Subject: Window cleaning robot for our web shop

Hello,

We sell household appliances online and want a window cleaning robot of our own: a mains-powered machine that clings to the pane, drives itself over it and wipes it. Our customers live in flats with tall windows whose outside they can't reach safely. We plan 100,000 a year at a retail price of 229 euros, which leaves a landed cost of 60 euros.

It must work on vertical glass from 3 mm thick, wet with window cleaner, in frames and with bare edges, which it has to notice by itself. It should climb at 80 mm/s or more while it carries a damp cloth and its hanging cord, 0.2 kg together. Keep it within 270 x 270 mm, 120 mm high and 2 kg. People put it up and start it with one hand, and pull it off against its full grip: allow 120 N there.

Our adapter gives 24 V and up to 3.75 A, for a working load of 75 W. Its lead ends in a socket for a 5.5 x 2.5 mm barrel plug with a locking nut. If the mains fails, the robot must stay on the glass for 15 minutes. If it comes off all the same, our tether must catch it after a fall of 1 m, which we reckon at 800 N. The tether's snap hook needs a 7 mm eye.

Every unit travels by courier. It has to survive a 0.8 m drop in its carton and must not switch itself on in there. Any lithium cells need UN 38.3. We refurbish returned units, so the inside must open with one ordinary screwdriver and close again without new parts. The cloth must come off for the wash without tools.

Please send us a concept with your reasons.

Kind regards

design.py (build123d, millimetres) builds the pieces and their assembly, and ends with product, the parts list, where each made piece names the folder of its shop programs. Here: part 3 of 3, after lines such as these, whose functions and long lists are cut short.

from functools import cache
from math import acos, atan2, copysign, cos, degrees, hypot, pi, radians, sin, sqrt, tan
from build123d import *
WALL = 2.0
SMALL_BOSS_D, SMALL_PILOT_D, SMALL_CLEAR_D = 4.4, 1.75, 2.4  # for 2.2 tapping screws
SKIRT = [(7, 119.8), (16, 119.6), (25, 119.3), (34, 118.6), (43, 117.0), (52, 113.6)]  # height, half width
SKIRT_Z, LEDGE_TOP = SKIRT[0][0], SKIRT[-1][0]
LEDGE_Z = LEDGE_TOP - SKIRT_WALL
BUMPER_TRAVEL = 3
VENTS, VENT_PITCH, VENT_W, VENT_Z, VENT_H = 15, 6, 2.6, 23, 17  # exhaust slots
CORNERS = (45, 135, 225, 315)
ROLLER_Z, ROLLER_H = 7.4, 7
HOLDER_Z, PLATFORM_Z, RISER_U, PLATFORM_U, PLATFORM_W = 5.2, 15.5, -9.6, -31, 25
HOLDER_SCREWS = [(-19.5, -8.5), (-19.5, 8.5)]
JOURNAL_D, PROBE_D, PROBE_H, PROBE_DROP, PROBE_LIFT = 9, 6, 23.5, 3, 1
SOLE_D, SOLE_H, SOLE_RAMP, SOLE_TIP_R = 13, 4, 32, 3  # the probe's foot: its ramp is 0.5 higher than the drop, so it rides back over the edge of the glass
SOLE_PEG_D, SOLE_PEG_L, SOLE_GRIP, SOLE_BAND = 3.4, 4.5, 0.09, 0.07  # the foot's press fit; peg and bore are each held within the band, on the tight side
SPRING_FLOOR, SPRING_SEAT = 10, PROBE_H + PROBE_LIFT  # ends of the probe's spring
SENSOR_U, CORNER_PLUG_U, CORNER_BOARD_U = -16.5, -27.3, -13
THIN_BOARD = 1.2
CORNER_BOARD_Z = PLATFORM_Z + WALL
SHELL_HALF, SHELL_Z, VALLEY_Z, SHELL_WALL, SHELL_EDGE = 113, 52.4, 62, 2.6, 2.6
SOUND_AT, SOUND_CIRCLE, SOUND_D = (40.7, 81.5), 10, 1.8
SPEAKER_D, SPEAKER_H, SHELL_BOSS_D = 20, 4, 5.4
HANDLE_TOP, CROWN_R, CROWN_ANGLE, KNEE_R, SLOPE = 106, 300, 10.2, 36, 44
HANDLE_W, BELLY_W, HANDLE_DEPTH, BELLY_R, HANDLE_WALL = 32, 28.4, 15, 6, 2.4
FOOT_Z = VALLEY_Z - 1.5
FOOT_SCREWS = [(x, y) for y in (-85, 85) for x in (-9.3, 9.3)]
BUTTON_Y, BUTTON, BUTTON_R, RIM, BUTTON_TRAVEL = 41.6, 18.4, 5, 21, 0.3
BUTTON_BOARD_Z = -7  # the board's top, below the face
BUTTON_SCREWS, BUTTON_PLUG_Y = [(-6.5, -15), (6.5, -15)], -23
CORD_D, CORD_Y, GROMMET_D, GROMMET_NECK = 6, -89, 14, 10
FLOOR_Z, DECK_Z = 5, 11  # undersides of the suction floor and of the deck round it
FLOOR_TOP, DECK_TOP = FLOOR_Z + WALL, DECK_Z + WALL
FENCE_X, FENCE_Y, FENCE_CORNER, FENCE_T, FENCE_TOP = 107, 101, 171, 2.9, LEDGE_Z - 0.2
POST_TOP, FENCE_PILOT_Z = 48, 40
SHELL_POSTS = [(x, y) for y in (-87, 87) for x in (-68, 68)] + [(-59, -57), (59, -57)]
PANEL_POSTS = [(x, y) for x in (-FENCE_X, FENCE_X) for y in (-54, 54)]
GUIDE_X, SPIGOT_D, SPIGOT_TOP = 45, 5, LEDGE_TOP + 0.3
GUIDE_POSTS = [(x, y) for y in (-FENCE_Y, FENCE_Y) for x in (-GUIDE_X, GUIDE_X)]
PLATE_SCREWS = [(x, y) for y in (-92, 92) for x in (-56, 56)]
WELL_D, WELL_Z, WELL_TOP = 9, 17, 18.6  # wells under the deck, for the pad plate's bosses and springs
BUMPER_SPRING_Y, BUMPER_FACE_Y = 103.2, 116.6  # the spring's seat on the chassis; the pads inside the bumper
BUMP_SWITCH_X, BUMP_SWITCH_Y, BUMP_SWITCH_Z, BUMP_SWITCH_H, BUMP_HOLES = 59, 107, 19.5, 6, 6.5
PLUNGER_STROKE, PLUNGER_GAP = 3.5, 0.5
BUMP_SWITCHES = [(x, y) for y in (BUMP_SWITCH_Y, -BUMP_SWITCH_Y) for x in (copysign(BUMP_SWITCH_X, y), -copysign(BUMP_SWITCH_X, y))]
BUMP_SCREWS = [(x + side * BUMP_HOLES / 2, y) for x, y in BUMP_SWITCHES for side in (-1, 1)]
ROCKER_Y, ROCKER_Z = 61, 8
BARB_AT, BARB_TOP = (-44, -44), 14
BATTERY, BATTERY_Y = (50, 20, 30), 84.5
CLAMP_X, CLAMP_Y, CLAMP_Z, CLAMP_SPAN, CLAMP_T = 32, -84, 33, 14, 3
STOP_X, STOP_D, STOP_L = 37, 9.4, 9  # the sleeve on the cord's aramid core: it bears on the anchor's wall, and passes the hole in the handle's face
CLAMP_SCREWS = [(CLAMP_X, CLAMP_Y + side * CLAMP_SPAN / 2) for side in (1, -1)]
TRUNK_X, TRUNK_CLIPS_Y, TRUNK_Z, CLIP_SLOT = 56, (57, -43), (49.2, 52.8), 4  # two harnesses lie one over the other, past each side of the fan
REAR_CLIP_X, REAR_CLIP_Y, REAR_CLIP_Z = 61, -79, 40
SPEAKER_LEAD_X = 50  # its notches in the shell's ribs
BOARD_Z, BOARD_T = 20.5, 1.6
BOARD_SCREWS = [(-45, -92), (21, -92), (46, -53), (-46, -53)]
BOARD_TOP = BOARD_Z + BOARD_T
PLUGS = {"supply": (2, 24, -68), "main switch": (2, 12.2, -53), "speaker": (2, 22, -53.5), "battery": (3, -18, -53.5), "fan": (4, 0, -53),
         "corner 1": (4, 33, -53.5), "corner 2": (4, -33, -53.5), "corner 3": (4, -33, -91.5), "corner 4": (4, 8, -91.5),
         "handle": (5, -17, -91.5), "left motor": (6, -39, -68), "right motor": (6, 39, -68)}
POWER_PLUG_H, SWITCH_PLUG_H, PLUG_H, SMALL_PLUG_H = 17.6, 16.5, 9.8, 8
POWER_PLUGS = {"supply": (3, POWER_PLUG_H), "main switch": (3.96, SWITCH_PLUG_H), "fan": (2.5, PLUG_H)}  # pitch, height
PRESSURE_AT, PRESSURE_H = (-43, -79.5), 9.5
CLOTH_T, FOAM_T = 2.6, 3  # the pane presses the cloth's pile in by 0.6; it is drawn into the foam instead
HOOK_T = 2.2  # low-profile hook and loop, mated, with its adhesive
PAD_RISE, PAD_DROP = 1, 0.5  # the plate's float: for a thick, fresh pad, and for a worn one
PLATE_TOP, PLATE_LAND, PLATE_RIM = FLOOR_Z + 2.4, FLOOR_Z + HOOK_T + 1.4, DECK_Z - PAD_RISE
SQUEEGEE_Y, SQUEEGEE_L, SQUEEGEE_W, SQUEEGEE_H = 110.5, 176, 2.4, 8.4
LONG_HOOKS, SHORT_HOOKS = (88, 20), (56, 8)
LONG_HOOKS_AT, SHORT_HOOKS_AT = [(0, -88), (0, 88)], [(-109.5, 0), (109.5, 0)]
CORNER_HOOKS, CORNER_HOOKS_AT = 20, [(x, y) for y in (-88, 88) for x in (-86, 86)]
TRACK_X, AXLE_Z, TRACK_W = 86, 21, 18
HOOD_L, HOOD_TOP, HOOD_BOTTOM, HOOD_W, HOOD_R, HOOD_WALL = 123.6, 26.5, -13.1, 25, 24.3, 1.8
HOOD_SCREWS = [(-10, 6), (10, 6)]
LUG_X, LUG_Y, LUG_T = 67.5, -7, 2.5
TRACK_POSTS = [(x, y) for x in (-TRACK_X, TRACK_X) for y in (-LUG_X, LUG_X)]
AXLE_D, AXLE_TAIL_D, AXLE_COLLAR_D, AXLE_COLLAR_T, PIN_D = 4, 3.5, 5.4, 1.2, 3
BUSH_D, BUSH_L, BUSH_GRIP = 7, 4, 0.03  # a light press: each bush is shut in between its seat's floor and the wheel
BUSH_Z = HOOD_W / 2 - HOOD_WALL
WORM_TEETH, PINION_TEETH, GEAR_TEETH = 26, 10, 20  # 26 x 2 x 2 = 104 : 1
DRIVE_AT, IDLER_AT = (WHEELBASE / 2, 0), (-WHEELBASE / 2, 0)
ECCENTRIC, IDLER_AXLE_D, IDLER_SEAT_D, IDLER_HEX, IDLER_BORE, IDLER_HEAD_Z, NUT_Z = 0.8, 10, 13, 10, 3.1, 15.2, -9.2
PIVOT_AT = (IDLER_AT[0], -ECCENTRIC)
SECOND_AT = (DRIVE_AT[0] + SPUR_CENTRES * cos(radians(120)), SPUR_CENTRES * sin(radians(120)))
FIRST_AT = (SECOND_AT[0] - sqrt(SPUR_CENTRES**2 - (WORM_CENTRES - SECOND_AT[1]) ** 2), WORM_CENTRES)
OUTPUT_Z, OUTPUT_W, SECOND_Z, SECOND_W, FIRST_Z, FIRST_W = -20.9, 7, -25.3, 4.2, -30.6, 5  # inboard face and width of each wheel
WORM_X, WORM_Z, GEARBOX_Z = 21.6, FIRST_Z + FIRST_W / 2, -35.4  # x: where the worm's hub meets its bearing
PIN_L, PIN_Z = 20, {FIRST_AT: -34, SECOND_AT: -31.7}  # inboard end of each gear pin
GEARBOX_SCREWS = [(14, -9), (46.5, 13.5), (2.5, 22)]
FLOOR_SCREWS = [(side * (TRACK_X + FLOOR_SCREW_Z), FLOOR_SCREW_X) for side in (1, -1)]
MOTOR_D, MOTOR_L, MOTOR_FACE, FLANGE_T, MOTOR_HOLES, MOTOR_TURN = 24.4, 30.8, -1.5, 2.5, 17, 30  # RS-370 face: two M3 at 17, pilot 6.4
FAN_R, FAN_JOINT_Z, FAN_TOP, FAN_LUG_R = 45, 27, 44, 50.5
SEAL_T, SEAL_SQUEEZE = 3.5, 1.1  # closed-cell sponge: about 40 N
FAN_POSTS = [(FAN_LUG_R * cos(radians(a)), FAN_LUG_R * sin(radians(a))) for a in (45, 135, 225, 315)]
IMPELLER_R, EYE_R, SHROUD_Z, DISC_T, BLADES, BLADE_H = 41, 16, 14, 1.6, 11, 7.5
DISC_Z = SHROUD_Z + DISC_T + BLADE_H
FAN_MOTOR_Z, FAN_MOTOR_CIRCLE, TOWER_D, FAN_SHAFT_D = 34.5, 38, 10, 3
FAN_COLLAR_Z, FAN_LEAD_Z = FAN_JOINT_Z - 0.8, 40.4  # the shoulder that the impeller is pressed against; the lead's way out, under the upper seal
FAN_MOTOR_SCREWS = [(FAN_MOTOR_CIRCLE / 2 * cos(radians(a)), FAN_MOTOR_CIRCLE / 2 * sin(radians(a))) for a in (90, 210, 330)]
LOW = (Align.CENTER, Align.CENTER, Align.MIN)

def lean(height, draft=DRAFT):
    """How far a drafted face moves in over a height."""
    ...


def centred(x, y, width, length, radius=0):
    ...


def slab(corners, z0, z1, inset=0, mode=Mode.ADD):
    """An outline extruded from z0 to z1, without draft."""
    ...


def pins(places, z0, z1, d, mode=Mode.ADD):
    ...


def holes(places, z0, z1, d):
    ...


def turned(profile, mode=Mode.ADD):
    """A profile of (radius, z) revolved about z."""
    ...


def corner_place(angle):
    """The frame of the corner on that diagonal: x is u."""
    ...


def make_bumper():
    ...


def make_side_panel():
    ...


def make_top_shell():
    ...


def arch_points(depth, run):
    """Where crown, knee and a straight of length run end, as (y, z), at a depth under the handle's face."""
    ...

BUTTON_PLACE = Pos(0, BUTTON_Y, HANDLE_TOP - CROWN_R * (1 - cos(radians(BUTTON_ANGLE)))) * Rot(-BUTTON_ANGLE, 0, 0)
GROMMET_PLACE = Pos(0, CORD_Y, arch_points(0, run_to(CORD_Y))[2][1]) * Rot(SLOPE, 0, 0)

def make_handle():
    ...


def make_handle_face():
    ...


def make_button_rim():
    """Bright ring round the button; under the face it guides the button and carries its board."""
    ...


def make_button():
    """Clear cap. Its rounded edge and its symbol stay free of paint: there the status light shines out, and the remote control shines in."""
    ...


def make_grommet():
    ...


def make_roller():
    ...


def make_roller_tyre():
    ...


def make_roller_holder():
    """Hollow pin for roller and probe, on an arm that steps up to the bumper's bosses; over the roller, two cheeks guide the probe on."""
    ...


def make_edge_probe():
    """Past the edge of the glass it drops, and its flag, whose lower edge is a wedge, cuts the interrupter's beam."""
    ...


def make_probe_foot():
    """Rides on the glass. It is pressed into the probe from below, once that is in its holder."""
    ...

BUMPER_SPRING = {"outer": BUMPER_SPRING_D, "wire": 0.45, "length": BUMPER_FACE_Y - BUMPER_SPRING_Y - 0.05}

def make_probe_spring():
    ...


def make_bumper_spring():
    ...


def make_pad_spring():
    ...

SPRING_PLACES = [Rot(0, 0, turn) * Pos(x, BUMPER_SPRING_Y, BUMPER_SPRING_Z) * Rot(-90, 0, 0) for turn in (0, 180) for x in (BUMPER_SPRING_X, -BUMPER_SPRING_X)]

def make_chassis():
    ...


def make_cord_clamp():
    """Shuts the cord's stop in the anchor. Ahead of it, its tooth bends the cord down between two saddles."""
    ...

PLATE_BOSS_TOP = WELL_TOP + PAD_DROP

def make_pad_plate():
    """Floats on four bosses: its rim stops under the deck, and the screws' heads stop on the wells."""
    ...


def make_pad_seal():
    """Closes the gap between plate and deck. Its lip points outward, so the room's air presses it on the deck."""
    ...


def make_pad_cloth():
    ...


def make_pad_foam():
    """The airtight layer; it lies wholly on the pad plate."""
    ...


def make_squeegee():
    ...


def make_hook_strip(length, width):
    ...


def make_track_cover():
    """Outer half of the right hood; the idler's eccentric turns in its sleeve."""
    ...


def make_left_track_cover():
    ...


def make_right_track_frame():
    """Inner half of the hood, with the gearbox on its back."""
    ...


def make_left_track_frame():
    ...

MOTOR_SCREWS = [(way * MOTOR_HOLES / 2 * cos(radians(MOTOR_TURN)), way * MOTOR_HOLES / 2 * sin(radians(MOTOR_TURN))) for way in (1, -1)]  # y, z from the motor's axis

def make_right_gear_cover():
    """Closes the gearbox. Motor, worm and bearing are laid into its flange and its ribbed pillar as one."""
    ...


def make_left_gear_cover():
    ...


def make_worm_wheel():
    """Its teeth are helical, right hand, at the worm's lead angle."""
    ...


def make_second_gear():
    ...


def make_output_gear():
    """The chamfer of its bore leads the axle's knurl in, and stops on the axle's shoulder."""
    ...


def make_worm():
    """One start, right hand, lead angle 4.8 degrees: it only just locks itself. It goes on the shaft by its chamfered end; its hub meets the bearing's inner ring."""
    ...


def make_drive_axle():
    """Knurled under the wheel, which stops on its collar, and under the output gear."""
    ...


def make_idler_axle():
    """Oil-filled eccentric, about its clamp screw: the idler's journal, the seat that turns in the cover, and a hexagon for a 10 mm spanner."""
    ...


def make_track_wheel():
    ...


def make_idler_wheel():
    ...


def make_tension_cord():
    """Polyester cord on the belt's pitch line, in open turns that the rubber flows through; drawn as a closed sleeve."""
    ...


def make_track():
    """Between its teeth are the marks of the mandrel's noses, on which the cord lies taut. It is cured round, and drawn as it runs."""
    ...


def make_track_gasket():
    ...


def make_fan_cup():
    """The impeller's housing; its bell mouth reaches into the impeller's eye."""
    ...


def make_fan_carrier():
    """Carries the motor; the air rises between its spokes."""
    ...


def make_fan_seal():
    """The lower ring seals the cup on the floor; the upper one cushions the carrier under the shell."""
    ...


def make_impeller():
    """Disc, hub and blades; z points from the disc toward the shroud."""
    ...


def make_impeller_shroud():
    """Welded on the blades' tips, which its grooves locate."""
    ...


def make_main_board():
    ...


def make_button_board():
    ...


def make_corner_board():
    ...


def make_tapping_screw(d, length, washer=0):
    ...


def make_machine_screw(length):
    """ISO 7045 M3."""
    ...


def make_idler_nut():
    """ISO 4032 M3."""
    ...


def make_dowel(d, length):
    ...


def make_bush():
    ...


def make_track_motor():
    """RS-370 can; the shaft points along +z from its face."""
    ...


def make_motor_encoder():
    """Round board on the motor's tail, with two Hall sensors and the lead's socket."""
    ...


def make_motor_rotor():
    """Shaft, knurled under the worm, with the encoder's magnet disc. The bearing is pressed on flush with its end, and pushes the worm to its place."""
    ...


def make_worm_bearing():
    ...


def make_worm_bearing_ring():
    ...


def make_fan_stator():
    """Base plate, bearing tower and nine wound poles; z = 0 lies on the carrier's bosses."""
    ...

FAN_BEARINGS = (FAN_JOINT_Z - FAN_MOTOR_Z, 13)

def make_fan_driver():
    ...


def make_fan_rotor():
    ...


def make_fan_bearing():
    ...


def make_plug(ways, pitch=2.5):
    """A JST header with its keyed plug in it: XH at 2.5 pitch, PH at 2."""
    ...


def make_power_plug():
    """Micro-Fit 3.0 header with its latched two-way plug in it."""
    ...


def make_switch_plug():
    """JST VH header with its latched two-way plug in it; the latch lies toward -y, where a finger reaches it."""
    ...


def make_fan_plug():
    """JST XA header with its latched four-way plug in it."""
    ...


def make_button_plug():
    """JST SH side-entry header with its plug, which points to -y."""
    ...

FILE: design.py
def make_tact_switch():
    with BuildPart() as switch:
        Box(5.2, 5.2, 1.9, align=LOW)
        holes([(0, 0)], 1.2 - BUTTON_TRAVEL, 1.9, 2.7)
    return switch.part


def make_tact_stem():
    with BuildPart() as stem:
        pins([(0, 0)], 1.2, 2.5, 2.6)
    return stem.part


def make_interrupter():
    with BuildPart() as sensor:
        Box(2.6, 5.5, 4.8, align=LOW)
        slab(centred(0, 0, 4, 3), 1, 4.8, mode=Mode.SUBTRACT)
    return sensor.part


def make_pressure_sensor():
    with BuildPart() as sensor:
        Box(7, 7, 3.5, align=LOW)
        pins([(0, 0)], 3.5, PRESSURE_H, 3)
        holes([(0, 0)], 3.5, PRESSURE_H, 1)
    return sensor.part


PLUNGER_L = BUMPER_FACE_Y - PLUNGER_GAP - BUMP_SWITCH_Y - 1.5


def make_bump_switch():
    """Its plunger points to +y."""
    with BuildPart() as switch:
        Box(13, 8, BUMP_SWITCH_H, align=LOW)
        holes([(-BUMP_HOLES / 2, 0), (BUMP_HOLES / 2, 0)], 0, BUMP_SWITCH_H, SMALL_CLEAR_D)
        with BuildSketch(Plane.XZ.offset(PLUNGER_STROKE - 1.5)):
            with Locations((0, 3)):
                Circle(1.3)
        extrude(amount=-7, mode=Mode.SUBTRACT)
        for y in (-2, 2):
            slab(centred(0, y, 0.4, 2), BUMP_SWITCH_H, BUMP_SWITCH_H + 3)  # terminals
    return switch.part


def make_bump_plunger():
    with BuildPart() as plunger:
        with BuildSketch(Plane.XZ.offset(-1.5)):
            with Locations((0, 3)):
                Circle(1.25)
        extrude(amount=-PLUNGER_L)
        fillet(plunger.edges().sort_by(Axis.Y)[-1], 0.8)
    return plunger.part


def make_main_switch():
    with BuildPart() as switch:
        Box(21, 15, 2, align=LOW)
        slab(centred(0, 0, 19, 12.7), -11, 0)
        with BuildSketch(Plane.XZ):
            Polygon((-8.3, 2), (8.3, 2), (8.3, 5.1), (0, 3.2), (-8.3, 3), align=None)
            for side in (1, -1):  # barbs behind the panel
                Polygon(*[(side * 9.4, -WALL - 0.05), (side * 9.4, -7), (side * 10.2, -WALL - 0.05)][::side], align=None)
        extrude(amount=5, both=True)
        for x in (-3.5, 3.5):
            slab(centred(x, 0, 0.8, 4.8), -17.1, -11)
    return switch.part


def make_battery():
    with BuildPart() as battery:
        Box(*BATTERY, align=LOW)
        fillet(battery.edges().filter_by(Axis.X), 2.5)
    return battery.part


def make_speaker():
    """Its face is at z = 0."""
    with BuildPart() as speaker:
        turned([(0, -0.6), (SPEAKER_D / 2 - 1.5, -0.2), (SPEAKER_D / 2 - 1.4, 0), (SPEAKER_D / 2, 0), (SPEAKER_D / 2, -2), (6.5, -2.4), (6.5, -SPEAKER_H), (0, -SPEAKER_H)])
    return speaker.part


def make_cord_plug():
    """Barrel plug 5.5 x 2.5 with its locking nut; the cord enters at z = 0. The cord's aramid core ends in a loop round the eye, which takes the tether's snap hook."""
    with BuildPart() as plug:
        with BuildSketch(Plane.XZ):
            with Locations((6, 16.5)):
                SlotOverall(21, 13)
            with Locations((10, 16.5)):
                Circle(3.5, mode=Mode.SUBTRACT)
        extrude(amount=2.5, both=True)
        turned([(0, 0), (3.6, 0), (4.2, 9), (5.5, 12), (5.5, 24), (7, 24), (7, 32), (5.5, 32), (5.5, 27), (2.75, 27), (2.75, 38), (1.25, 38), (1.25, 29), (0, 29)])
        for z in (2, 4.5, 7):
            turned([(3.1, z), (5, z), (5, z + 0.9), (3.1, z + 0.9)], Mode.SUBTRACT)
    return plug.part


def make_cord_stop():
    with BuildPart() as stop:
        Cylinder(STOP_D / 2, STOP_L, align=LOW)
        chamfer(stop.edges().filter_by(GeomType.CIRCLE), 0.2)
        Hole(CORD_D / 2)
    return stop.part


# ======== Where things sit
SIDES = {"right": 1, "left": -1}
ENDS = {"front": 1, "rear": -1}
UP, DOWN = (0, 0, 1), (0, 0, -1)
FLIP = Rot(180, 0, 0)


def in_track(side, at=(0, 0), z=0, turn=90):
    """A place in the frame of a track unit; the left unit is the mirror image of the right."""
    return Plane((side * TRACK_X, 0, AXLE_Z), x_dir=(0, side, 0), z_dir=(side, 0, 0)).location * Pos(side * at[0], at[1], z) * Rot(0, 0, side * (turn - 90) + 90)


def motor_place(side):
    return Plane((side * (TRACK_X + WORM_Z), MOTOR_FACE, AXLE_Z), x_dir=(side * sin(radians(MOTOR_TURN)), 0, cos(radians(MOTOR_TURN))), z_dir=(0, 1, 0)).location


def meshed(pinion_at, pinion_turn, gear_at):
    """The angle at which a gear's teeth lie in its pinion's gaps."""
    line = degrees(atan2(gear_at[1] - pinion_at[1], gear_at[0] - pinion_at[0]))
    return line + 180 + (180 - (pinion_turn - line) * PINION_TEETH) / GEAR_TEETH


def spot(place, *point):
    return tuple(round(v, 3) for v in (place * Pos(*point)).position)


FIRST_TURN = -90
SECOND_TURN = meshed(FIRST_AT, FIRST_TURN, SECOND_AT)
OUTPUT_TURN = meshed(SECOND_AT, SECOND_TURN, DRIVE_AT)
CORNER_BOARD_TOP = CORNER_BOARD_Z + THIN_BOARD
SWITCH_PLACES = [Location((x, y, BUMP_SWITCH_Z), 0 if y > 0 else 180) for x, y in BUMP_SWITCHES]
SPEAKER_Z = VALLEY_Z - SHELL_WALL - 0.8
CORD_END = (-6, -200, 7)


def plug_place(name):
    return Pos(*PLUGS[name][1:], BOARD_TOP)


def plug_places(ways):
    return [plug_place(name) for name, (n, _, _) in PLUGS.items() if n == ways and name not in POWER_PLUGS]


def corner_plug(angle):
    return corner_place(angle) * Pos(CORNER_PLUG_U, 0, CORNER_BOARD_TOP) * Rot(0, 0, 90)


def cable(d, finish, corners, start="frame"):
    """A cable through corners, each rounded to a little over three diameters; its first bend lies on the body start."""
    corners = [Vector(corner) for corner in corners]
    through = [(start, corners[0], corners[1] - corners[0])]
    for k, (before, corner, after) in enumerate(zip(corners, corners[1:], corners[2:])):
        arrive, leave = (corner - before).normalized(), (after - corner).normalized()
        half_turn, body = radians(arrive.get_angle(leave)) / 2, "frame" if k else start
        radius = 3.2 * d
        through += [(body, corner - arrive * (radius * tan(half_turn)), arrive),
                    (body, corner + (leave - arrive).normalized() * (radius / cos(half_turn) - radius), arrive + leave),
                    (body, corner + leave * (radius * tan(half_turn)), leave)]
    through.append(("frame", corners[-1], corners[-1] - corners[-2]))
    return {"d": d, "finish": finish, "through": [[body, [round(v, 2) for v in at], [round(v, 3) for v in way.normalized()]] for body, at, way in through]}


def harness(colours, d, corners, steps, start="frame"):
    """Single cores, bunched on their way. At each end they spread to their pins; steps are the two ways from pin to pin."""
    corners, colours = [Vector(corner) for corner in corners], colours.split()
    bunch, cores = d / 2 / sin(pi / len(colours)), []
    for k, colour in enumerate(colours):
        pin, across, up = k - (len(colours) - 1) / 2, bunch * cos(2 * pi * k / len(colours)), bunch * sin(2 * pi * k / len(colours))
        first, last = [[tip + Vector(step) * pin, bend + Vector(step) * pin + (bend - tip).normalized() * up] for (tip, bend), step in zip((corners[:2], corners[:-3:-1]), steps)]
        bunched = []
        for before, corner, after in zip(corners[1:], corners[2:-2], corners[3:]):
            side = (after - before).cross(Vector(UP)).normalized()
            bunched.append(corner + side * across + side.cross(after - before).normalized() * up)
        cores.append(cable(d, f"{colour} plastic", first + bunched + last[::-1], start))
    return cores


def to_board(plug, colours, d, step, corners, height, start="frame", ways=None):
    """A harness that comes down from a height into a plug of the main board; ways: from its first core's pin to its last, if it has only some of them."""
    count, x, y = PLUGS[plug]
    pitch, top = POWER_PLUGS.get(plug, (2.5, PLUG_H))
    first, last = ways or (1, count)
    x, spread = x + pitch * (first + last - count - 1) / 2, pitch * (last - first) / (len(colours.split()) - 1)
    return harness(colours, d, [*corners, (x, y, height), (x, y, BOARD_TOP + top)], (step, (-spread if plug == "left motor" else spread, 0, 0)), start)


def trunk(side, z):
    """The way past the fan, through both clips of that side."""
    front, rear = TRUNK_CLIPS_Y
    return [(side * TRUNK_X, front + 9, z), (side * TRUNK_X, rear - 6, z)]


def harnesses():
    stripped, (lower, upper), under_shell = (STOP_X + STOP_L + 1, CLAMP_Y, CLAMP_Z), TRUNK_Z, VALLEY_Z - SHELL_WALL - 2
    in_handle = [(0, -y, z) for y, z in ((0, HANDLE_TOP - 6.5), (25, HANDLE_TOP - 7.5), *arch_points(6, 0)[:2])]
    # The shell's two leads lie in loops over the main board, and the cord slides in its grommet: the shell is held 80 above its place while they are plugged in
    handle_loop = [(-3.6, -82.2, 73), (-3.6, -82.2, 47), (12, -70, 46), (-2, -60, 46), (-36, -62, 46), (-37, -84, 44)]
    speaker_loop = [(SPEAKER_LEAD_X, 71, under_shell), (SPEAKER_LEAD_X, -72, under_shell), (36, -78, 52), (-14, -75, 52), (-14, -63, 52), (14, -62, 53)]
    _, fan_x, fan_y = PLUGS["fan"]
    leads = [
        cable(CORD_D, "#b9babc plastic", [CORD_END, (CORD_END[0], -172, CORD_END[2]), spot(GROMMET_PLACE, 0, 0, 27), spot(GROMMET_PLACE, 0, 0, -7.4), (0, CLAMP_Y, CLAMP_Z), stripped]),
        cable(4, "white silicone", [(*BARB_AT, BARB_TOP), (*BARB_AT, 45), (*PRESSURE_AT, 45), (*PRESSURE_AT, BOARD_TOP + PRESSURE_H)]),
        *to_board("supply", "red black", 1.8, (0, 2, 0), [stripped, (54, CLAMP_Y, CLAMP_Z), (53, -70, 42)], 49),
        *to_board("main switch", "red red", 1.8, (7, 0, 0), [(0, ROCKER_Y, ROCKER_Z + 17.1), (0, ROCKER_Y, lower), *trunk(1, lower), (40, -50, lower)], lower),
        *to_board("battery", "red white black", 1.4, (0, 2, 0), [(-BATTERY[0] / 2, BATTERY_Y, 36), (-40, BATTERY_Y, 36), *trunk(-1, lower), (-40, -50, lower)], lower),
        *[cable(1.3, f"{colour} plastic", [(2 * pin, -23.5, FAN_LEAD_Z), (fan_x + 2.5 * pin, fan_y, FAN_LEAD_Z), (fan_x + 2.5 * pin, fan_y, BOARD_TOP + PLUG_H)])
          for colour, pin in zip(("red", "black", "blue", "yellow"), (-1.5, -0.5, 0.5, 1.5))],
        *to_board("speaker", "red black", 1, (4, 0, 0), [(*SOUND_AT, SPEAKER_Z - SPEAKER_H), (*SOUND_AT, 49), (SPEAKER_LEAD_X, 78, 52), *speaker_loop], 53),
        *to_board("handle", "red black white green blue", 0.8, (1, 0, 0), [spot(BUTTON_PLACE, 0, BUTTON_PLUG_Y - 3.8, BUTTON_BOARD_Z + 1.5), *in_handle, *handle_loop], 42)]
    for name, side in SIDES.items():
        motor = motor_place(side)
        way = [spot(motor, 11.3, 0, -MOTOR_L - 4.7), spot(motor, 21, 0, -MOTOR_L - 4.7), (side * 48.5, -37, 40), (side * 49, -56, 40)]
        leads += to_board(f"{name} motor", "red white blue black yellow green", 1.1, Plane(motor).y_dir * 1.5, way, 40)
    # A corner's harness forks at the main board's plug: one branch ends at the bump switch, and the other is plugged into the corner board before the bumper goes on
    for k, angle in enumerate(CORNERS, 1):
        plug, (x, y), side = corner_plug(angle), BUMP_SWITCHES[k - 1], 1 if k in (1, 4) else -1
        for rise, colours, ways, step, start, branch in (
                (0, "red black yellow", (1, 3), Plane(plug).x_dir * -2, f"{'front' if k < 3 else 'rear'} bumper", [spot(plug, 0, 0, SMALL_PLUG_H), spot(plug, 0, 0, SMALL_PLUG_H + 12)]),
                (1.4, "black orange", (2, 4), (0, 4, 0), "frame", [(x, y, BUMP_SWITCH_Z + BUMP_SWITCH_H + 3), (x, y, 43), (copysign(77, x), y, 43), spot(corner_place(angle), -34, 0, 43)])):
            clipped = trunk(side, upper - 0.7 + rise) if k < 3 else [(side * (REAR_CLIP_X + way), REAR_CLIP_Y, REAR_CLIP_Z + 2 * rise) for way in (8, -5)] + [(side * 46, -91, 43 + rise)]
            leads += to_board(f"corner {k}", colours, 1, step, [*branch, spot(corner_place(angle), -49, 0, 40 + 2 * rise), *clipped], (upper - 2 if k < 3 else 42) + rise, start, ways)
    return leads


if __name__ == "__main__":
    sides = list(SIDES.values())
    corners = [corner_place(angle) for angle in CORNERS]
    screw, long_screw, small_screw, switch_screw = (make_tapping_screw(*size) for size in ((2.9, 9.5), (2.9, 13), (2.2, 6.5), (2.2, 13)))
    washer_screw, motor_screw = make_tapping_screw(2.9, 9.5, washer=8.6), make_machine_screw(6)
    on_button_board = BUTTON_PLACE * Pos(0, 0, BUTTON_BOARD_Z)
    fan_motor = Pos(0, 0, FAN_MOTOR_Z)
    copies = lambda piece, places: [place * piece for place in places]
    at_height = lambda points, z, turn=Pos(): [Pos(x, y, z) * turn for x, y in points]
    in_corners = lambda place: [corner * place for corner in corners]
    in_tracks = lambda *where: [in_track(side, *where) for side in sides]
    on_worm_shafts = [motor_place(side) * Pos(0, 0, WORM_X - MOTOR_FACE) for side in sides]
    assembly = Compound(children=[
        make_chassis(),  # Chassis-1
        make_top_shell(),  # Top shell-1
        make_handle(),  # Handle-1
        make_handle_face(),  # Handle face-1
        BUTTON_PLACE * make_button(),  # Button-1
        BUTTON_PLACE * make_button_rim(),  # Button rim-1
        on_button_board * Pos(0, 0, -THIN_BOARD) * make_button_board(),  # Button board-1
        on_button_board * make_tact_switch(),  # Tact switch-1
        on_button_board * make_tact_stem(),  # Tact stem-1
        on_button_board * Pos(0, BUTTON_PLUG_Y) * make_button_plug(),  # Button plug-1
        *copies(small_screw, [on_button_board * place for place in at_height(BUTTON_SCREWS, -THIN_BOARD, FLIP)]),  # Button board screw
        GROMMET_PLACE * make_grommet(),  # Grommet-1
        Pos(CORD_END) * Rot(90, 0, 0) * make_cord_plug(),  # Cord plug-1
        Pos(STOP_X, CLAMP_Y, CLAMP_Z) * Rot(0, 90, 0) * make_cord_stop(),  # Cord stop-1
        Pos(*SOUND_AT, SPEAKER_Z) * make_speaker(),  # Speaker-1
        *copies(screw, at_height(FOOT_SCREWS, FOOT_Z - SHELL_WALL, FLIP)),  # Handle screw
        *copies(screw, at_height(SHELL_POSTS, POST_TOP - WALL, FLIP)),  # Shell screw
        *copies(make_side_panel(), [Pos(), Rot(0, 0, 180)]),  # Side panel
        *copies(screw, at_height(PANEL_POSTS, LEDGE_TOP)),  # Panel screw
        *copies(make_bumper(), [Pos(), Rot(0, 0, 180)]),  # Bumper
        *copies(washer_screw, at_height(GUIDE_POSTS, SPIGOT_TOP)),  # Guide screw
        *copies(make_bumper_spring(), SPRING_PLACES),  # Bumper spring
        *copies(make_bump_switch(), SWITCH_PLACES),  # Bump switch
        *copies(make_bump_plunger(), SWITCH_PLACES),  # Bump plunger
        *copies(switch_screw, at_height(BUMP_SCREWS, BUMP_SWITCH_Z + BUMP_SWITCH_H)),  # Switch screw
        *copies(make_roller_holder(), corners),  # Roller holder
        *copies(make_roller(), in_corners(Pos(0, 0, ROLLER_Z))),  # Roller
        *copies(make_roller_tyre(), in_corners(Pos(0, 0, ROLLER_Z))),  # Roller tyre
        *copies(make_edge_probe(), corners),  # Edge probe
        *copies(make_probe_foot(), corners),  # Probe foot
        *copies(make_probe_spring(), in_corners(Pos(0, 0, SPRING_FLOOR))),  # Probe spring
        *copies(make_corner_board(), in_corners(Pos(0, 0, CORNER_BOARD_Z))),  # Corner board
        *copies(make_interrupter(), in_corners(Pos(SENSOR_U, 0, CORNER_BOARD_TOP))),  # Interrupter
        *copies(make_plug(3, 2), map(corner_plug, CORNERS)),  # Corner plug
        *copies(screw, [corner * place for corner in corners for place in at_height(HOLDER_SCREWS, PLATFORM_Z, FLIP)]),  # Holder screw
        in_track(1, turn=0) * make_right_track_frame(),  # Right track frame-1
        in_track(-1, turn=180) * make_left_track_frame(),  # Left track frame-1
        in_track(1, turn=0) * make_right_gear_cover(),  # Right gear cover-1
        in_track(-1, turn=180) * make_left_gear_cover(),  # Left gear cover-1
        in_track(1, turn=0) * make_track_cover(),  # Track cover-1
        in_track(-1, turn=180) * make_left_track_cover(),  # Left track cover-1
        *copies(make_track(), [in_track(1, turn=0), in_track(-1, turn=180)]),  # Track
        *copies(make_tension_cord(), [in_track(1, turn=0), in_track(-1, turn=180)]),  # Tension cord
        *copies(make_track_wheel(), in_tracks(DRIVE_AT, 0, 0)),  # Track wheel
        *copies(make_idler_wheel(), [place * FLIP for place in in_tracks(IDLER_AT, 0, 0)]),  # Idler wheel
        *copies(make_drive_axle(), in_tracks(DRIVE_AT)),  # Drive axle
        *copies(make_idler_axle(), [in_track(side, PIVOT_AT) * Rot(0, 0, -90) for side in sides]),  # Idler axle
        *copies(make_machine_screw(30), in_tracks(PIVOT_AT, IDLER_HEAD_Z)),  # Idler screw
        *copies(make_idler_nut(), [place * FLIP for place in in_tracks(PIVOT_AT, NUT_Z, 0)]),  # Idler nut
        *copies(make_bush(), [in_track(side, DRIVE_AT, z) for side in sides for z in (-BUSH_Z, BUSH_Z - BUSH_L)]),  # Bush
        *copies(make_output_gear(), in_tracks(DRIVE_AT, OUTPUT_Z, OUTPUT_TURN)),  # Output gear
        *copies(make_second_gear(), in_tracks(SECOND_AT, SECOND_Z, SECOND_TURN)),  # Second gear
        *copies(make_worm_wheel(), in_tracks(FIRST_AT, FIRST_Z, FIRST_TURN)),  # Worm wheel
        *copies(make_dowel(PIN_D, PIN_L), [in_track(side, at, z) for side in sides for at, z in PIN_Z.items()]),  # Gear pin

        *copies(make_worm(), [Plane((side * (TRACK_X + WORM_Z), WORM_X, AXLE_Z), x_dir=UP, z_dir=(0, -1, 0)).location for side in sides]),  # Worm
        *copies(make_worm_bearing(), on_worm_shafts),  # Worm bearing
        *copies(make_worm_bearing_ring(), on_worm_shafts),  # Worm bearing ring
        *copies(make_track_motor(), map(motor_place, sides)),  # Track motor
        *copies(make_motor_rotor(), map(motor_place, sides)),  # Motor rotor
        *copies(make_motor_encoder(), map(motor_place, sides)),  # Motor encoder
        *copies(motor_screw, [motor_place(side) * Pos(way * MOTOR_HOLES / 2, 0, FLANGE_T + 0.1 - way * lean(MOTOR_SCREWS[0][1], 0.55)) for side in sides for way in (1, -1)]),  # Motor screw
        *copies(screw, [in_track(side, at, 3) for side in sides for at in HOOD_SCREWS]),  # Hood screw
        *copies(screw, [in_track(side, at, GEARBOX_Z - HOOD_WALL) * FLIP for side in sides for at in GEARBOX_SCREWS]),  # Gearbox screw
        *copies(make_track_gasket(), [Location((side * TRACK_X, 0, FLOOR_TOP), 90) for side in sides]),  # Track gasket
        *copies(washer_screw, at_height(TRACK_POSTS, AXLE_Z + LUG_Y + LUG_T)),  # Track screw
        *copies(screw, at_height(FLOOR_SCREWS, FLOOR_Z, FLIP)),  # Floor screw
        make_fan_cup(),  # Fan cup-1
        make_fan_carrier(),  # Fan carrier-1
        *copies(make_fan_seal(), [Pos(0, 0, FLOOR_TOP), Pos(0, 0, FAN_TOP + SEAL_T - SEAL_SQUEEZE) * FLIP]),  # Fan seal
        Pos(0, 0, DISC_Z) * FLIP * make_impeller(),  # Impeller-1
        Pos(0, 0, DISC_Z - BLADE_H) * FLIP * make_impeller_shroud(),  # Impeller shroud-1
        fan_motor * make_fan_stator(),  # Fan stator-1
        fan_motor * make_fan_rotor(),  # Fan rotor-1
        fan_motor * make_fan_driver(),  # Fan driver-1
        *copies(make_fan_bearing(), [fan_motor * Pos(0, 0, z) for z in FAN_BEARINGS]),  # Fan bearing
        *copies(screw, at_height(FAN_MOTOR_SCREWS, FAN_MOTOR_Z + 1 + THIN_BOARD)),  # Fan motor screw
        *copies(long_screw, at_height(FAN_POSTS, FAN_JOINT_Z + WALL)),  # Fan screw
        Pos(0, 0, BOARD_Z) * make_main_board(),  # Main board-1
        plug_place("supply") * make_power_plug(),  # Power plug-1
        plug_place("main switch") * make_switch_plug(),  # Switch plug-1
        plug_place("fan") * make_fan_plug(),  # Fan plug-1
        *copies(make_plug(2), plug_places(2)),  # Two-way plug
        *copies(make_plug(3), plug_places(3)),  # Three-way plug
        *copies(make_plug(4), plug_places(4)),  # Four-way plug
        *copies(make_plug(5), plug_places(5)),  # Five-way plug
        *copies(make_plug(6), plug_places(6)),  # Six-way plug
        Pos(*PRESSURE_AT, BOARD_TOP) * make_pressure_sensor(),  # Pressure sensor-1
        *copies(screw, at_height(BOARD_SCREWS, BOARD_TOP)),  # Board screw
        Pos(0, BATTERY_Y, DECK_TOP) * make_battery(),  # Battery-1
        Pos(0, ROCKER_Y, ROCKER_Z) * FLIP * make_main_switch(),  # Main switch-1
        Pos(CLAMP_X, CLAMP_Y, CLAMP_Z) * make_cord_clamp(),  # Cord clamp-1
        *copies(long_screw, at_height(CLAMP_SCREWS, CLAMP_Z + CLAMP_T)),  # Clamp screw
        make_pad_plate(),  # Pad plate-1
        Pos(0, 0, PLATE_LAND) * make_pad_seal(),  # Pad seal-1
        *copies(make_pad_spring(), at_height(PLATE_SCREWS, PLATE_TOP)),  # Pad spring
        *copies(washer_screw, at_height(PLATE_SCREWS, PLATE_BOSS_TOP)),  # Plate screw
        *copies(make_squeegee(), [Pos(0, y) for y in (SQUEEGEE_Y, -SQUEEGEE_Y)]),  # Squeegee
        *copies(make_hook_strip(*LONG_HOOKS), at_height(LONG_HOOKS_AT, FLOOR_Z)),  # Long hook strip
        *copies(make_hook_strip(*SHORT_HOOKS), at_height(SHORT_HOOKS_AT, FLOOR_Z, Rot(0, 0, 90))),  # Side hook strip
        *copies(make_hook_strip(CORNER_HOOKS, CORNER_HOOKS), at_height(CORNER_HOOKS_AT, FLOOR_Z)),  # Corner hook strip
        Pos(0, 0, FLOOR_Z - FOAM_T) * make_pad_foam(),  # Pad foam-1
        make_pad_cloth(),  # Pad cloth-1
    ])

    def named(piece, *numbers):
        return [f"{piece}-{n}" for n in numbers]

    def every(piece, count):
        return named(piece, *range(1, count + 1))

    def put(what, way=None, travel=None, **more):
        return {"put": [what] if isinstance(what, str) else what, **({"from": list(way), "travel": travel} if way else {}), **more}

    def group(name, *steps):
        return {"group": name, "steps": list(steps)}

    WHITE, GREY, MID_GREY = "#f6f6f6 plastic", "#b2b3b6 plastic", "#8f9294 plastic"
    MADE = {
        "Chassis": ("ABS", "#c9cacc plastic"), "Top shell": ("ABS", WHITE), "Handle": ("PC-ABS", WHITE), "Handle face": ("aluminium 5052-H32", "#a09e9f anodised aluminium"),
        "Button": ("PC", "#aeacad paint"), "Button rim": ("ABS", "chrome"), "Side panel": ("ABS", GREY), "Bumper": ("ABS", GREY),
        "Roller holder": ("acetal (POM)", "#d5d6d8 plastic"), "Roller": ("PA6", "#a4a5a8 plastic"), "Roller tyre": ("rubber EPDM", "black rubber"), "Edge probe": ("PA6", "black plastic"),
        "Probe foot": ("acetal (POM)", "black plastic"), **dict.fromkeys(("Probe spring", "Bumper spring", "Pad spring"), ("stainless steel 304", "stainless steel")),
        # The track units' housings bear the bushes' oil, the grease and the window cleaner
        **dict.fromkeys(("Right track frame", "Left track frame", "Right gear cover", "Left gear cover", "Track cover", "Left track cover"), ("PBT-GF30", MID_GREY)),
        "Track": ("rubber EPDM", "#45494e rubber"), "Track wheel": ("acetal (POM)", "white plastic"), "Drive axle": ("stainless steel 304", "stainless steel"),
        "Idler wheel": ("acetal (POM)", "white plastic"), "Idler axle": ("sintered bronze", "bronze"), "Pad seal": ("rubber EPDM", "black rubber"),
        "Output gear": ("acetal (POM)", "white plastic"), "Second gear": ("PA6-GF30", "#e8e2cf plastic"), "Worm wheel": ("acetal (POM)", "white plastic"), "Worm": ("brass C360", "brass"),
        "Track gasket": ("foam", "black foam"), "Fan cup": ("PBT-GF30", "#d9c86c plastic"), "Fan carrier": ("PBT-GF30", "#d9c86c plastic"), "Fan seal": ("foam", "black foam"),
        "Impeller": ("PA6-GF30", "#c4c6c8 plastic"), "Impeller shroud": ("PA6-GF30", "#c4c6c8 plastic"), "Cord clamp": ("PA6-GF30", "dark grey plastic"),
        "Pad plate": ("ABS", "#dcdddf plastic"), "Squeegee": ("silicone", "#77797c rubber"), "Pad foam": ("foam", "dark grey foam"), "Pad cloth": ("fabric", "#9fb7c9 fabric"),
        "Main board": ("FR4", "green plastic"), "Button board": ("FR4", "green plastic"), "Corner board": ("FR4", "green plastic")}
    TRACK_MOTOR = "brushed DC motor RS-370 24 V 7 W with knurled shaft and Hall encoder"
    FAN_MOTOR = "outer-rotor brushless fan motor 12 to 24 V 50 W with driver board limited to 2.8 A, ball bearings and knurled shaft"
    WORM_BEARING = "ball bearing 692ZZ, 2 x 6 x 3"
    TACT, BUMP = "tact switch 5.2 x 5.2 x 2.5, 2.5 N, 12 V 50 mA", "plunger detector switch, 3.5 mm stroke, 5 V 0.1 A"
    BOUGHT = {  # name, finish, material, grams
        "Track motor": (TRACK_MOTOR, "zinc steel", "steel", 53), "Motor rotor": (TRACK_MOTOR, "dark grey steel", "steel", 4), "Motor encoder": (TRACK_MOTOR, "green plastic", "FR4", 3),
        "Fan stator": (FAN_MOTOR, "zinc steel", "steel", 54), "Fan rotor": (FAN_MOTOR, "zinc steel", "steel", 38), "Fan driver": (FAN_MOTOR, "green plastic", "FR4", 10),
        "Fan bearing": (FAN_MOTOR, "steel", "steel", 0.5), "Worm bearing": (WORM_BEARING, "steel", "steel", 0.3), "Worm bearing ring": (WORM_BEARING, "steel", "steel", 0.1),
        "Tact switch": (TACT, "stainless steel", "PA6", 0.1), "Tact stem": (TACT, "black plastic", "PA6", 0.02),
        "Bump switch": (BUMP, "black plastic", "PA6", 0.8), "Bump plunger": (BUMP, "white plastic", "acetal (POM)", 0.05),
        "Interrupter": ("slotted photo-interrupter GP1S094, 3 mm gap", "black plastic", "PC", 0.1), "Pressure sensor": ("vacuum sensor XGZP6859D, 3.3 V, 0 to -10 kPa", "black plastic", "PPS-GF40", 0.5),
        "Battery": ("lithium polymer pack 14.8 V 700 mAh with protection, balancer and thermistor", "blue plastic", "PVC", 62), "Speaker": ("speaker 20 mm 8 ohm 1 W", "black plastic", "ABS", 3),
        "Main switch": ("sealed snap-in rocker switch KCD1 21 x 15, 24 V 10 A", "red plastic", "PA6", 4), "Grommet": ("cable grommet 6 x 10", "#38383a rubber", "rubber", 0.4),
        "Cord plug": ("DC barrel plug 5.5 x 2.5 with locking nut and tether eye, 24 V 5 A, moulded on a cord with a 4 kN aramid core", "#b9babc plastic", "PVC", 10),
        "Cord stop": ("stop sleeve 9.4 x 9, crimped on the cord over its turned-back aramid core", "brass", "brass", 3),
        "Tension cord": ("endless polyester cord sleeve 264 x 17 x 0.4", "white fabric", "fabric", 1.6),
        "Bush": ("sintered bronze bush 4 x 7 x 4", "bronze", "sintered bronze", 0.7),
        "Button plug": ("JST SH 5-way header and plug", "white plastic", "PA6", 0.2), "Corner plug": ("JST PH 3-way header and plug", "white plastic", "PA6", 0.3),
        "Power plug": ("Micro-Fit 3.0 2-way header and plug, 8.5 A", "black plastic", "PA6", 1.2),
        "Switch plug": ("JST VH 2-way header and plug, 10 A", "white plastic", "PA6", 1.2), "Fan plug": ("JST XA 4-way header and plug, 3 A", "white plastic", "PA6", 1),
        **{f"{word}-way plug": (f"JST XH {ways}-way header and plug", "white plastic", "PA6", 0.25 * ways) for ways, word in enumerate(("Two", "Three", "Four", "Five", "Six"), 2)},
        **{f"{kind} hook strip": (f"low-profile hook-and-loop tape {length} x {width}, {HOOK_T} thick when mated, self-adhesive hook side, sew-on loop side", "black fabric", "fabric", length * width / 1500)
           for kind, (length, width) in (("Long", LONG_HOOKS), ("Side", SHORT_HOOKS), ("Corner", (CORNER_HOOKS, CORNER_HOOKS)))}}
    STANDARD = {"TAPPING 2.9x9.5": ["Handle screw", "Shell screw", "Panel screw", "Holder screw", "Hood screw", "Gearbox screw", "Floor screw", "Fan motor screw", "Board screw"], "TAPPING 2.9x13": ["Fan screw", "Clamp screw"],
                "TAPPING 2.2x13": ["Switch screw"], "TAPPING 2.2x6.5": ["Button board screw"], "ISO2338 3x20": ["Gear pin"],
                "ISO7045 M3x6": ["Motor screw"], "ISO7045 M3x30": ["Idler screw"], "ISO4032 M3": ["Idler nut"]}  # the M3 screws go in with a locking patch
    pieces = {name: {"folder": name.lower().replace(" ", "_"), "material": material, "finish": finish} for name, (material, finish) in MADE.items()}
    pieces |= {name: dict(zip(("bought", "finish", "material", "grams"), entry)) for name, entry in BOUGHT.items()}
    pieces |= {name: {"bought": size} for size, names in STANDARD.items() for name in names}
    pieces |= {name: {"bought": "washer-head tapping screw 2.9 x 9.5", "finish": "blackened steel", "material": "steel", "grams": 0.9,
                      "threads": [{"male": True, "d": 2.9, "pitch": -1.3, "from": [0, 0, 0], "to": [0, 0, -9.5]}]} for name in ("Guide screw", "Track screw", "Plate screw")}
    pieces["Track motor"]["threads"] = [{"male": False, "d": 3, "pitch": 0.5, "from": [x, 0, 0], "to": [x, 0, -4]} for x in (-MOTOR_HOLES / 2, MOTOR_HOLES / 2)]

    MAIN_PLUGS = ["Power plug-1", "Switch plug-1", "Fan plug-1", "Two-way plug-1", "Three-way plug-1"] + every("Four-way plug", 4) + ["Five-way plug-1"] + every("Six-way plug", 2) + ["Pressure sensor-1"]
    HOOKS = every("Long hook strip", 2) + every("Side hook strip", 2) + every("Corner hook strip", 4)
    BUTTON_WAY, GROMMET_WAY = [tuple(Plane(place).z_dir) for place in (BUTTON_PLACE, GROMMET_PLACE)]
    UNDER_BUTTON = tuple(-v for v in BUTTON_WAY)
    bodies = {"frame": ["Chassis-1"], "fan": ["Fan rotor-1", "Impeller-1", "Impeller shroud-1"], "button": ["Button-1", "Tact stem-1"],
              "pad": ["Pad plate-1", "Pad seal-1", "Pad foam-1", "Pad cloth-1", *HOOKS, *every("Squeegee", 2), *every("Plate screw", 4)]}
    joints = [{"name": "fan", "type": "hinge", "on": "frame", "moves": "fan", "at": [0, 0, FAN_MOTOR_Z], "axis": DOWN},
              {"name": "button", "type": "slide", "on": "frame", "moves": "button", "at": spot(BUTTON_PLACE, 0, 0, 0), "axis": UNDER_BUTTON, "range": [0, BUTTON_TRAVEL], "holds_by": ["Tact stem-1", "Tact switch-1"]},
              {"name": "pad", "type": "slide", "on": "frame", "moves": "pad", "at": [0, 0, WELL_Z], "axis": UP, "range": [-PAD_DROP, PAD_RISE], "lifted": True}]
    stops = [{"joint": "button", "at": BUTTON_TRAVEL, "between": ["Tact stem-1", "Tact switch-1"]},
             {"joint": "pad", "at": -PAD_DROP, "between": ["Plate screw-1", "Chassis-1"]}, {"joint": "pad", "at": PAD_RISE, "between": ["Pad plate-1", "Chassis-1"]}]
    joins = [["Impeller shroud-1", "Impeller-1", "weld"], ["Impeller-1", "Fan rotor-1", "press"], ["Handle face-1", "Handle-1", "glue"], ["Grommet-1", "Handle face-1", "snap"],
             ["Speaker-1", "Top shell-1", "glue"], ["Battery-1", "Chassis-1", "glue"], ["Main switch-1", "Chassis-1", "snap"], ["Pad cloth-1", "Pad foam-1", "sew"], ["Fan seal-2", "Fan carrier-1", "glue"],
             ["Pad seal-1", "Pad plate-1", "glue"], *[[gasket, "Chassis-1", "glue"] for gasket in every("Track gasket", 2)], *[[bearing, "Fan stator-1", "press"] for bearing in every("Fan bearing", 2)],
             *[[part, "Button board-1", "solder"] for part in ("Tact switch-1", "Button plug-1")], *[[plug, "Main board-1", "solder"] for plug in MAIN_PLUGS],
             *[[blade, "Pad plate-1", "press"] for blade in every("Squeegee", 2)], *[[strip, other, how] for strip in HOOKS for other, how in (("Pad plate-1", "glue"), ("Pad foam-1", "sew"))]]
    drives = [{"joint": "fan", "by": ["Fan stator-1", "Fan rotor-1"], "rated": 0.028, "peak": 0.06, "speed": 17000 * 6, "brake": False}]
    springs = [{"copy": f"Pad spring-{k}", "from": ["frame", [x, y, WELL_Z]], "to": ["pad", [x, y, PLATE_TOP]]} for k, (x, y) in enumerate(PLATE_SCREWS, 1)]
    couples, followers, built_aside = [], [], []

    for n, (name, side) in enumerate(SIDES.items(), 1):
        frame, gear_cover, cover, belt = f"{name.title()} track frame-1", f"{name.title()} gear cover-1", "Track cover-1" if side > 0 else "Left track cover-1", f"Track-{n}"
        wheel, idler, axle, idler_axle = f"Track wheel-{n}", f"Idler wheel-{n}", f"Drive axle-{n}", f"Idler axle-{n}"
        output, second, first, worm, motor, rotor = (f"{piece}-{n}" for piece in ("Output gear", "Second gear", "Worm wheel", "Worm", "Track motor", "Motor rotor"))
        (inner_bush, outer_bush), bearing, inner_ring = named("Bush", 2 * n - 1, 2 * n), f"Worm bearing-{n}", f"Worm bearing ring-{n}"
        outward, inward = (side, 0, 0), (-side, 0, 0)
        for part, members, at in (("track", [wheel, axle, output], spot(in_track(side, DRIVE_AT), 0, 0, 0)), ("idler", [idler], spot(in_track(side, IDLER_AT), 0, 0, 0)),
                                  ("second gear", [second], spot(in_track(side, SECOND_AT), 0, 0, SECOND_Z)), ("worm wheel", [first], spot(in_track(side, FIRST_AT), 0, 0, WORM_Z)),
                                  ("rotor", [rotor, worm, inner_ring], spot(motor_place(side), 0, 0, 0))):
            bodies[f"{name} {part}"] = members
            joints.append({"name": f"{name} {part}", "type": "hinge", "on": "frame", "moves": f"{name} {part}", "at": at, "axis": [0, 1, 0] if part == "rotor" else [-1, 0, 0]})
        couples += [{"follows": f"{name} idler", "drive": f"{name} track", "between": [idler, wheel], "belt": belt},
                    {"follows": f"{name} second gear", "drive": f"{name} track", "ratio": -GEAR_TEETH / PINION_TEETH, "between": [second, output]},
                    {"follows": f"{name} worm wheel", "drive": f"{name} second gear", "ratio": -GEAR_TEETH / PINION_TEETH, "between": [first, second]},
                    {"follows": f"{name} rotor", "drive": f"{name} worm wheel", "ratio": WORM_TEETH, "between": [worm, first]}]
        # 12 mN m at 5,700 rpm, through 104 : 1 at an efficiency of 0.4; climbing asks 0.37 N m with the axles' friction. The driver's current limit sets the peak
        drives.append({"joint": f"{name} track", "by": [motor, rotor], "rated": 0.49, "peak": 1, "speed": 330, "brake": False})
        joins += [[wheel, axle, "press"], [output, axle, "press"], [worm, rotor, "press"], [inner_ring, rotor, "press"], [belt, f"Tension cord-{n}", "overmould"],
                  [inner_bush, frame, "press"], [outer_bush, cover, "press"]]
        built_aside += [
            group(f"{name} drive wheel", put(wheel), put(axle, outward, 35)),
            group(f"{name} belt", put(f"Tension cord-{n}"), put(belt, outward, 20)),  # the rubber is moulded over the cord
            group(f"{name} cover", put(cover), put(outer_bush, inward, 15)),
            group(f"{name} worm drive", put([motor, rotor, f"Motor encoder-{n}"]), put(worm, (0, 1, 0), 20), put([bearing, inner_ring], (0, 1, 0), 5)),
            group(f"{name} motor", put(gear_cover), put(f"@{name} worm drive", outward, 25), put(named("Motor screw", 2 * n - 1, 2 * n), (0, 1, 0), 10)),
            # The output gear is pressed on while an anvil can reach the axle's other end; belt and idler go in slack, and the eccentric then draws them taut
            group(f"{name} track unit", put(frame), put(inner_bush, outward, 15), put(f"@{name} drive wheel", outward, 30), put(output, inward, 25), put(f"@{name} belt", outward, 25),
                  put(idler, outward, 25), put(f"@{name} cover", outward, 20), put(named("Hood screw", 2 * n - 1, 2 * n), outward, 22),
                  put(idler_axle, outward, 25), put(f"Idler nut-{n}", inward, 8), put(f"Idler screw-{n}", outward, 35), put(named("Gear pin", 2 * n - 1, 2 * n), inward, 25),
                  put(second, inward, 25), put(first, inward, 20), put(f"@{name} motor", inward, 30), put(named("Gearbox screw", 3 * n - 2, 3 * n - 1, 3 * n), inward, 12))]

    for n, (name, end) in enumerate(ENDS.items(), 1):
        bumper = f"{name} bumper"
        bodies[bumper] = [f"Bumper-{n}"]
        joints.append({"name": bumper, "type": "slide", "on": "frame", "moves": bumper, "at": [0, end * FENCE_Y, LEDGE_Z], "axis": [0, -end, 0], "range": [0, BUMPER_TRAVEL]})
        stops += [{"joint": bumper, "at": at, "between": [f"Bumper-{n}", "Chassis-1"]} for at in (0, BUMPER_TRAVEL)]
        for k in (2 * n - 1, 2 * n):
            corner, probe, roller, plunger = corners[k - 1], f"probe {k}", f"roller {k}", f"bump switch {k}"
            on_board = [f"{piece}-{k}" for piece in ("Interrupter", "Corner plug")]
            bodies[bumper] += [f"Roller holder-{k}", f"Corner board-{k}", f"Probe spring-{k}", *on_board, *named("Holder screw", 2 * k - 1, 2 * k)]
            bodies |= {roller: [f"Roller-{k}", f"Roller tyre-{k}"], probe: [f"Edge probe-{k}", f"Probe foot-{k}"], plunger: [f"Bump plunger-{k}"]}
            joints += [{"name": roller, "type": "hinge", "on": bumper, "moves": roller, "at": spot(corner, 0, 0, ROLLER_Z + ROLLER_H / 2), "axis": UP},
                       {"name": probe, "type": "slide", "on": bumper, "moves": probe, "at": spot(corner, 0, 0, ROLLER_Z), "axis": UP, "range": [-PROBE_DROP, PROBE_LIFT], "lifted": True},
                       {"name": plunger, "type": "slide", "on": "frame", "moves": plunger, "at": spot(SWITCH_PLACES[k - 1], 0, 0, 3), "axis": [0, -end, 0], "range": [0, PLUNGER_STROKE]}]
            stops += [{"joint": probe, "at": -PROBE_DROP, "between": [f"Edge probe-{k}", f"Roller holder-{k}"]}, {"joint": probe, "at": PROBE_LIFT, "between": [f"Edge probe-{k}", f"Bumper-{n}"]}]
            followers.append({"joint": plunger, "between": [f"Bump plunger-{k}", f"Bumper-{n}"], "toward": -1})
            springs += [{"copy": f"Probe spring-{k}", "from": [bumper, spot(corner, 0, 0, SPRING_SEAT)], "to": [probe, spot(corner, 0, 0, SPRING_FLOOR)]},
                        {"copy": f"Bumper spring-{k}", "from": ["frame", spot(SPRING_PLACES[k - 1], 0, 0, 0)], "to": [bumper, spot(SPRING_PLACES[k - 1], 0, 0, BUMPER_SPRING["length"])]}]
            joins += [[f"Roller tyre-{k}", f"Roller-{k}", "press"], [f"Probe foot-{k}", f"Edge probe-{k}", "press"], *[[part, f"Corner board-{k}", "solder"] for part in on_board]]
            built_aside += [group(roller, put(f"Roller-{k}"), put(f"Roller tyre-{k}", DOWN, 10)), group(f"corner board {k}", put(f"Corner board-{k}"), put(on_board, UP, 5)),
                            group(f"corner {k}", put(f"Roller holder-{k}"), put(f"@{roller}", UP, 20), put(f"@corner board {k}", UP, 10), put(f"Edge probe-{k}", UP, 30),
                                  put(f"Probe foot-{k}", DOWN, 10), put(f"Probe spring-{k}", UP, 25))]
        built_aside.append(group(bumper, put(f"Bumper-{n}"), put(f"@corner {2 * n - 1}", DOWN, 30), put(f"@corner {2 * n}", DOWN, 30), put(named("Holder screw", *range(4 * n - 3, 4 * n + 1)), DOWN, 20)))

    order = built_aside + [
        group("impeller", put("Impeller-1"), put("Impeller shroud-1", DOWN, 10)),
        group("fan", put("Fan carrier-1"), put(["Fan stator-1", "Fan rotor-1", "Fan driver-1", *every("Fan bearing", 2)], UP, 30), put(every("Fan motor screw", 3), UP, 20), put("@impeller", DOWN, 15)),
        group("main board", put("Main board-1"), put(MAIN_PLUGS, UP, 5)),
        group("button board", put("Button board-1"), put(["Tact switch-1", "Tact stem-1"], BUTTON_WAY, 5), put("Button plug-1", BUTTON_WAY, 5)),
        group("button", put("Button rim-1"), put("Button-1", UNDER_BUTTON, 10), put("@button board", UNDER_BUTTON, 10), put(every("Button board screw", 2), UNDER_BUTTON, 8)),
        group("face", put("Handle face-1"), put("Grommet-1", GROMMET_WAY, 6), put("@button", UNDER_BUTTON, 10)),
        group("handle", put("Handle-1"), put("@face", UP, 20)),
        group("shell", put("Top shell-1"), put("@handle", UP, 10), put(every("Handle screw", 4), DOWN, 20), put("Speaker-1", DOWN, 20)),
        group("pad plate", put("Pad plate-1"), put(every("Squeegee", 2), DOWN, 10), put(HOOKS, DOWN, 5), put("Pad seal-1", UP, 15), put(every("Pad spring", 4), UP, 15)),
        group("pad", put("Pad foam-1"), put("Pad cloth-1", DOWN, 5)),
        put("Chassis-1"), put("Main switch-1", DOWN, 25), put("@pad plate", DOWN, 20), put(every("Plate screw", 4), UP, 45),
        put(every("Track gasket", 2), UP, 50), put("@right track unit", UP, 60), put("@left track unit", UP, 60), put(every("Track screw", 4), UP, 50),
        put("Fan seal-1", UP, 50), put("Fan cup-1", UP, 50), put("@fan", UP, 50), put(every("Fan screw", 4), UP, 40),
        put("@main board", UP, 40), put(every("Board screw", 4), UP, 40), put("Battery-1", UP, 45),
        *[put([f"Bump switch-{k}", f"Bump plunger-{k}"], UP, 10) for k in (1, 2, 3, 4)], put(every("Switch screw", 8), UP, 35),
        put(named("Bumper spring", 1, 2), (0, 1, 0), 15), put(named("Bumper spring", 3, 4), (0, -1, 0), 15),
        *[put(f"@{name} bumper", path=[[0, 0, 3], [0, 6 * end, 0], [0, 0, 55]]) for name, end in ENDS.items()],  # down, in against the springs, and over the spigots
        put(every("Guide screw", 4), UP, 12), put(every("Side panel", 2), UP, 50), put(every("Panel screw", 4), UP, 12),
        # The cord comes with its grommet on it. Its inner plug and its stop pass the face's hole, and are laid in the anchor with the shell held beside
        put("Fan seal-2", UP, 20), put("Cord plug-1", UP, 20), put("Cord stop-1", UP, 25), put("Cord clamp-1", UP, 25), put(every("Clamp screw", 2), UP, 35),
        put("@shell", UP, 80), put(every("Shell screw", 6), DOWN, 50), put(every("Floor screw", 2), DOWN, 15), put("@pad", DOWN, 10)]

    product = {
        "name": "Window cleaning robot",
        "yearly": 100000,
        # Probes and pad rest on the pane, and run down to their stops when the robot is lifted; so does a probe that passes the edge of the glass.
        # The cord is the safety line. Adapter, remote control, and the suction pod whose tether hooks into the cord plug's eye are loose accessories
        "pieces": pieces, "bodies": bodies, "joins": joins, "joints": joints, "stops": stops, "couples": couples, "followers": followers, "springs": springs, "drives": drives,
        "bends": [["Pad seal-1", "Chassis-1"]],
        "tolerances": {"Probe foot": {"features": [{"at": [SOLE_PEG_D / 2, 0, SOLE_H + SOLE_PEG_L / 2], "size": [0, SOLE_BAND]}]},
                       "Edge probe": {"features": [{"at": [0, 0, SOLE_H + SOLE_PEG_L / 2], "d": SOLE_PEG_D - SOLE_GRIP, "size": [-SOLE_BAND, 0]}]}},
        "rolls": {"along": [0, 1, 0], "wheels": [["right track", "Track wheel-1"], ["left track", "Track wheel-2"]]},
        # Rails: 24 V 3.75 A from the adapter, by the cord, to plug "supply"; 14.8 V 3 A from the battery, to plug "battery". Two fuses and diodes join them; the main
        #   switch (plug "main switch") passes the sum to the system rail, so that it cuts all three motors. 5 V 0.5 A and 3.3 V 0.2 A are made from that rail.
        # Charger: LT3652HV, 0.5 A to 16.8 V, ahead of the main switch; it watches the pack's thermistor, fills it in two hours, and rests while the fan runs.
        # Fan: 26 W at the shaft and 1.5 A at 24 V on sound glass. Its driver, on the motor, holds the supply to 2.8 A: that gives the rated 50 W against a leak, and the peak
        #   torque only while it runs up. On the battery the tracks stop, and it holds 2.2 kPa with 1.7 A: with the logic and the tracks' hold, 18 minutes on four fifths of the pack.
        #   Plug "fan" (3 A) has supply, ground, speed command and speed signal; a pull-up keeps the fan at full speed through a reset of the controller.
        # Track motors: 0.4 A running, limited to 0.85 A by one DRV8870 each; plugs "left motor" and "right motor" also serve the encoders. No brakes: the worms hold, and if an encoder shows a stopped motor turning, the controller holds it with about 0.05 A, on the battery too.
        # In all, with 0.1 A of logic: 2.4 A at work, 3.3 A with both tracks stalled, 3.7 A with the fan at its limit, where the controller starts and turns no track, and stops both if one stalls.
        # Corners: each interrupter and its bump switch reach the controller by a forked harness, at plugs "corner 1" to "corner 4".
        # Start and pause button, status light and remote receiver: plug "handle". Speaker: PAM8302A, plug "speaker". Vacuum: silicone tube to the sensor.
        "cables": harnesses(),
        "order": order,
        "tools": [{"on": "Pad plate-1", "at": [0, 0, FLOOR_Z], "payload_kg": 0.2}],
        "show": [{"move": {"button": BUTTON_TRAVEL}, "seconds": 0.3}, {"move": {"button": 0, "fan": 720}, "seconds": 0.6},
                 {"move": {"roll": 150, "fan": 3600}, "seconds": 2}, {"move": {"front bumper": BUMPER_TRAVEL, "roller 1": 90, "roller 2": -90, "fan": 4320}, "seconds": 0.5},
                 {"move": {"front bumper": 0, "roll": -80, "fan": 7920}, "seconds": 2.5}],
        "spec": {"grams": 1600,
                 "size": [245, None, HANDLE_TOP], "volts": 24, "watts": 75,
                 "loads": [{"on": "Handle-1", "newtons": 120, "way": UP, "at": [0, 0, HANDLE_TOP - HANDLE_DEPTH]},  # pulled off the pane against the full suction
                           {"on": "Cord stop-1", "newtons": 800, "way": [-1, 0, 0], "at": [STOP_X, CLAMP_Y, CLAMP_Z]}],  # a fall of 1 m on the cord
                 "flows": [{"of": "air", "bar": 0.03, "in": [0, 0, FLOOR_Z + 1], "out": [SKIRT[2][1] - 1, 0, VENT_Z]}]},
    }
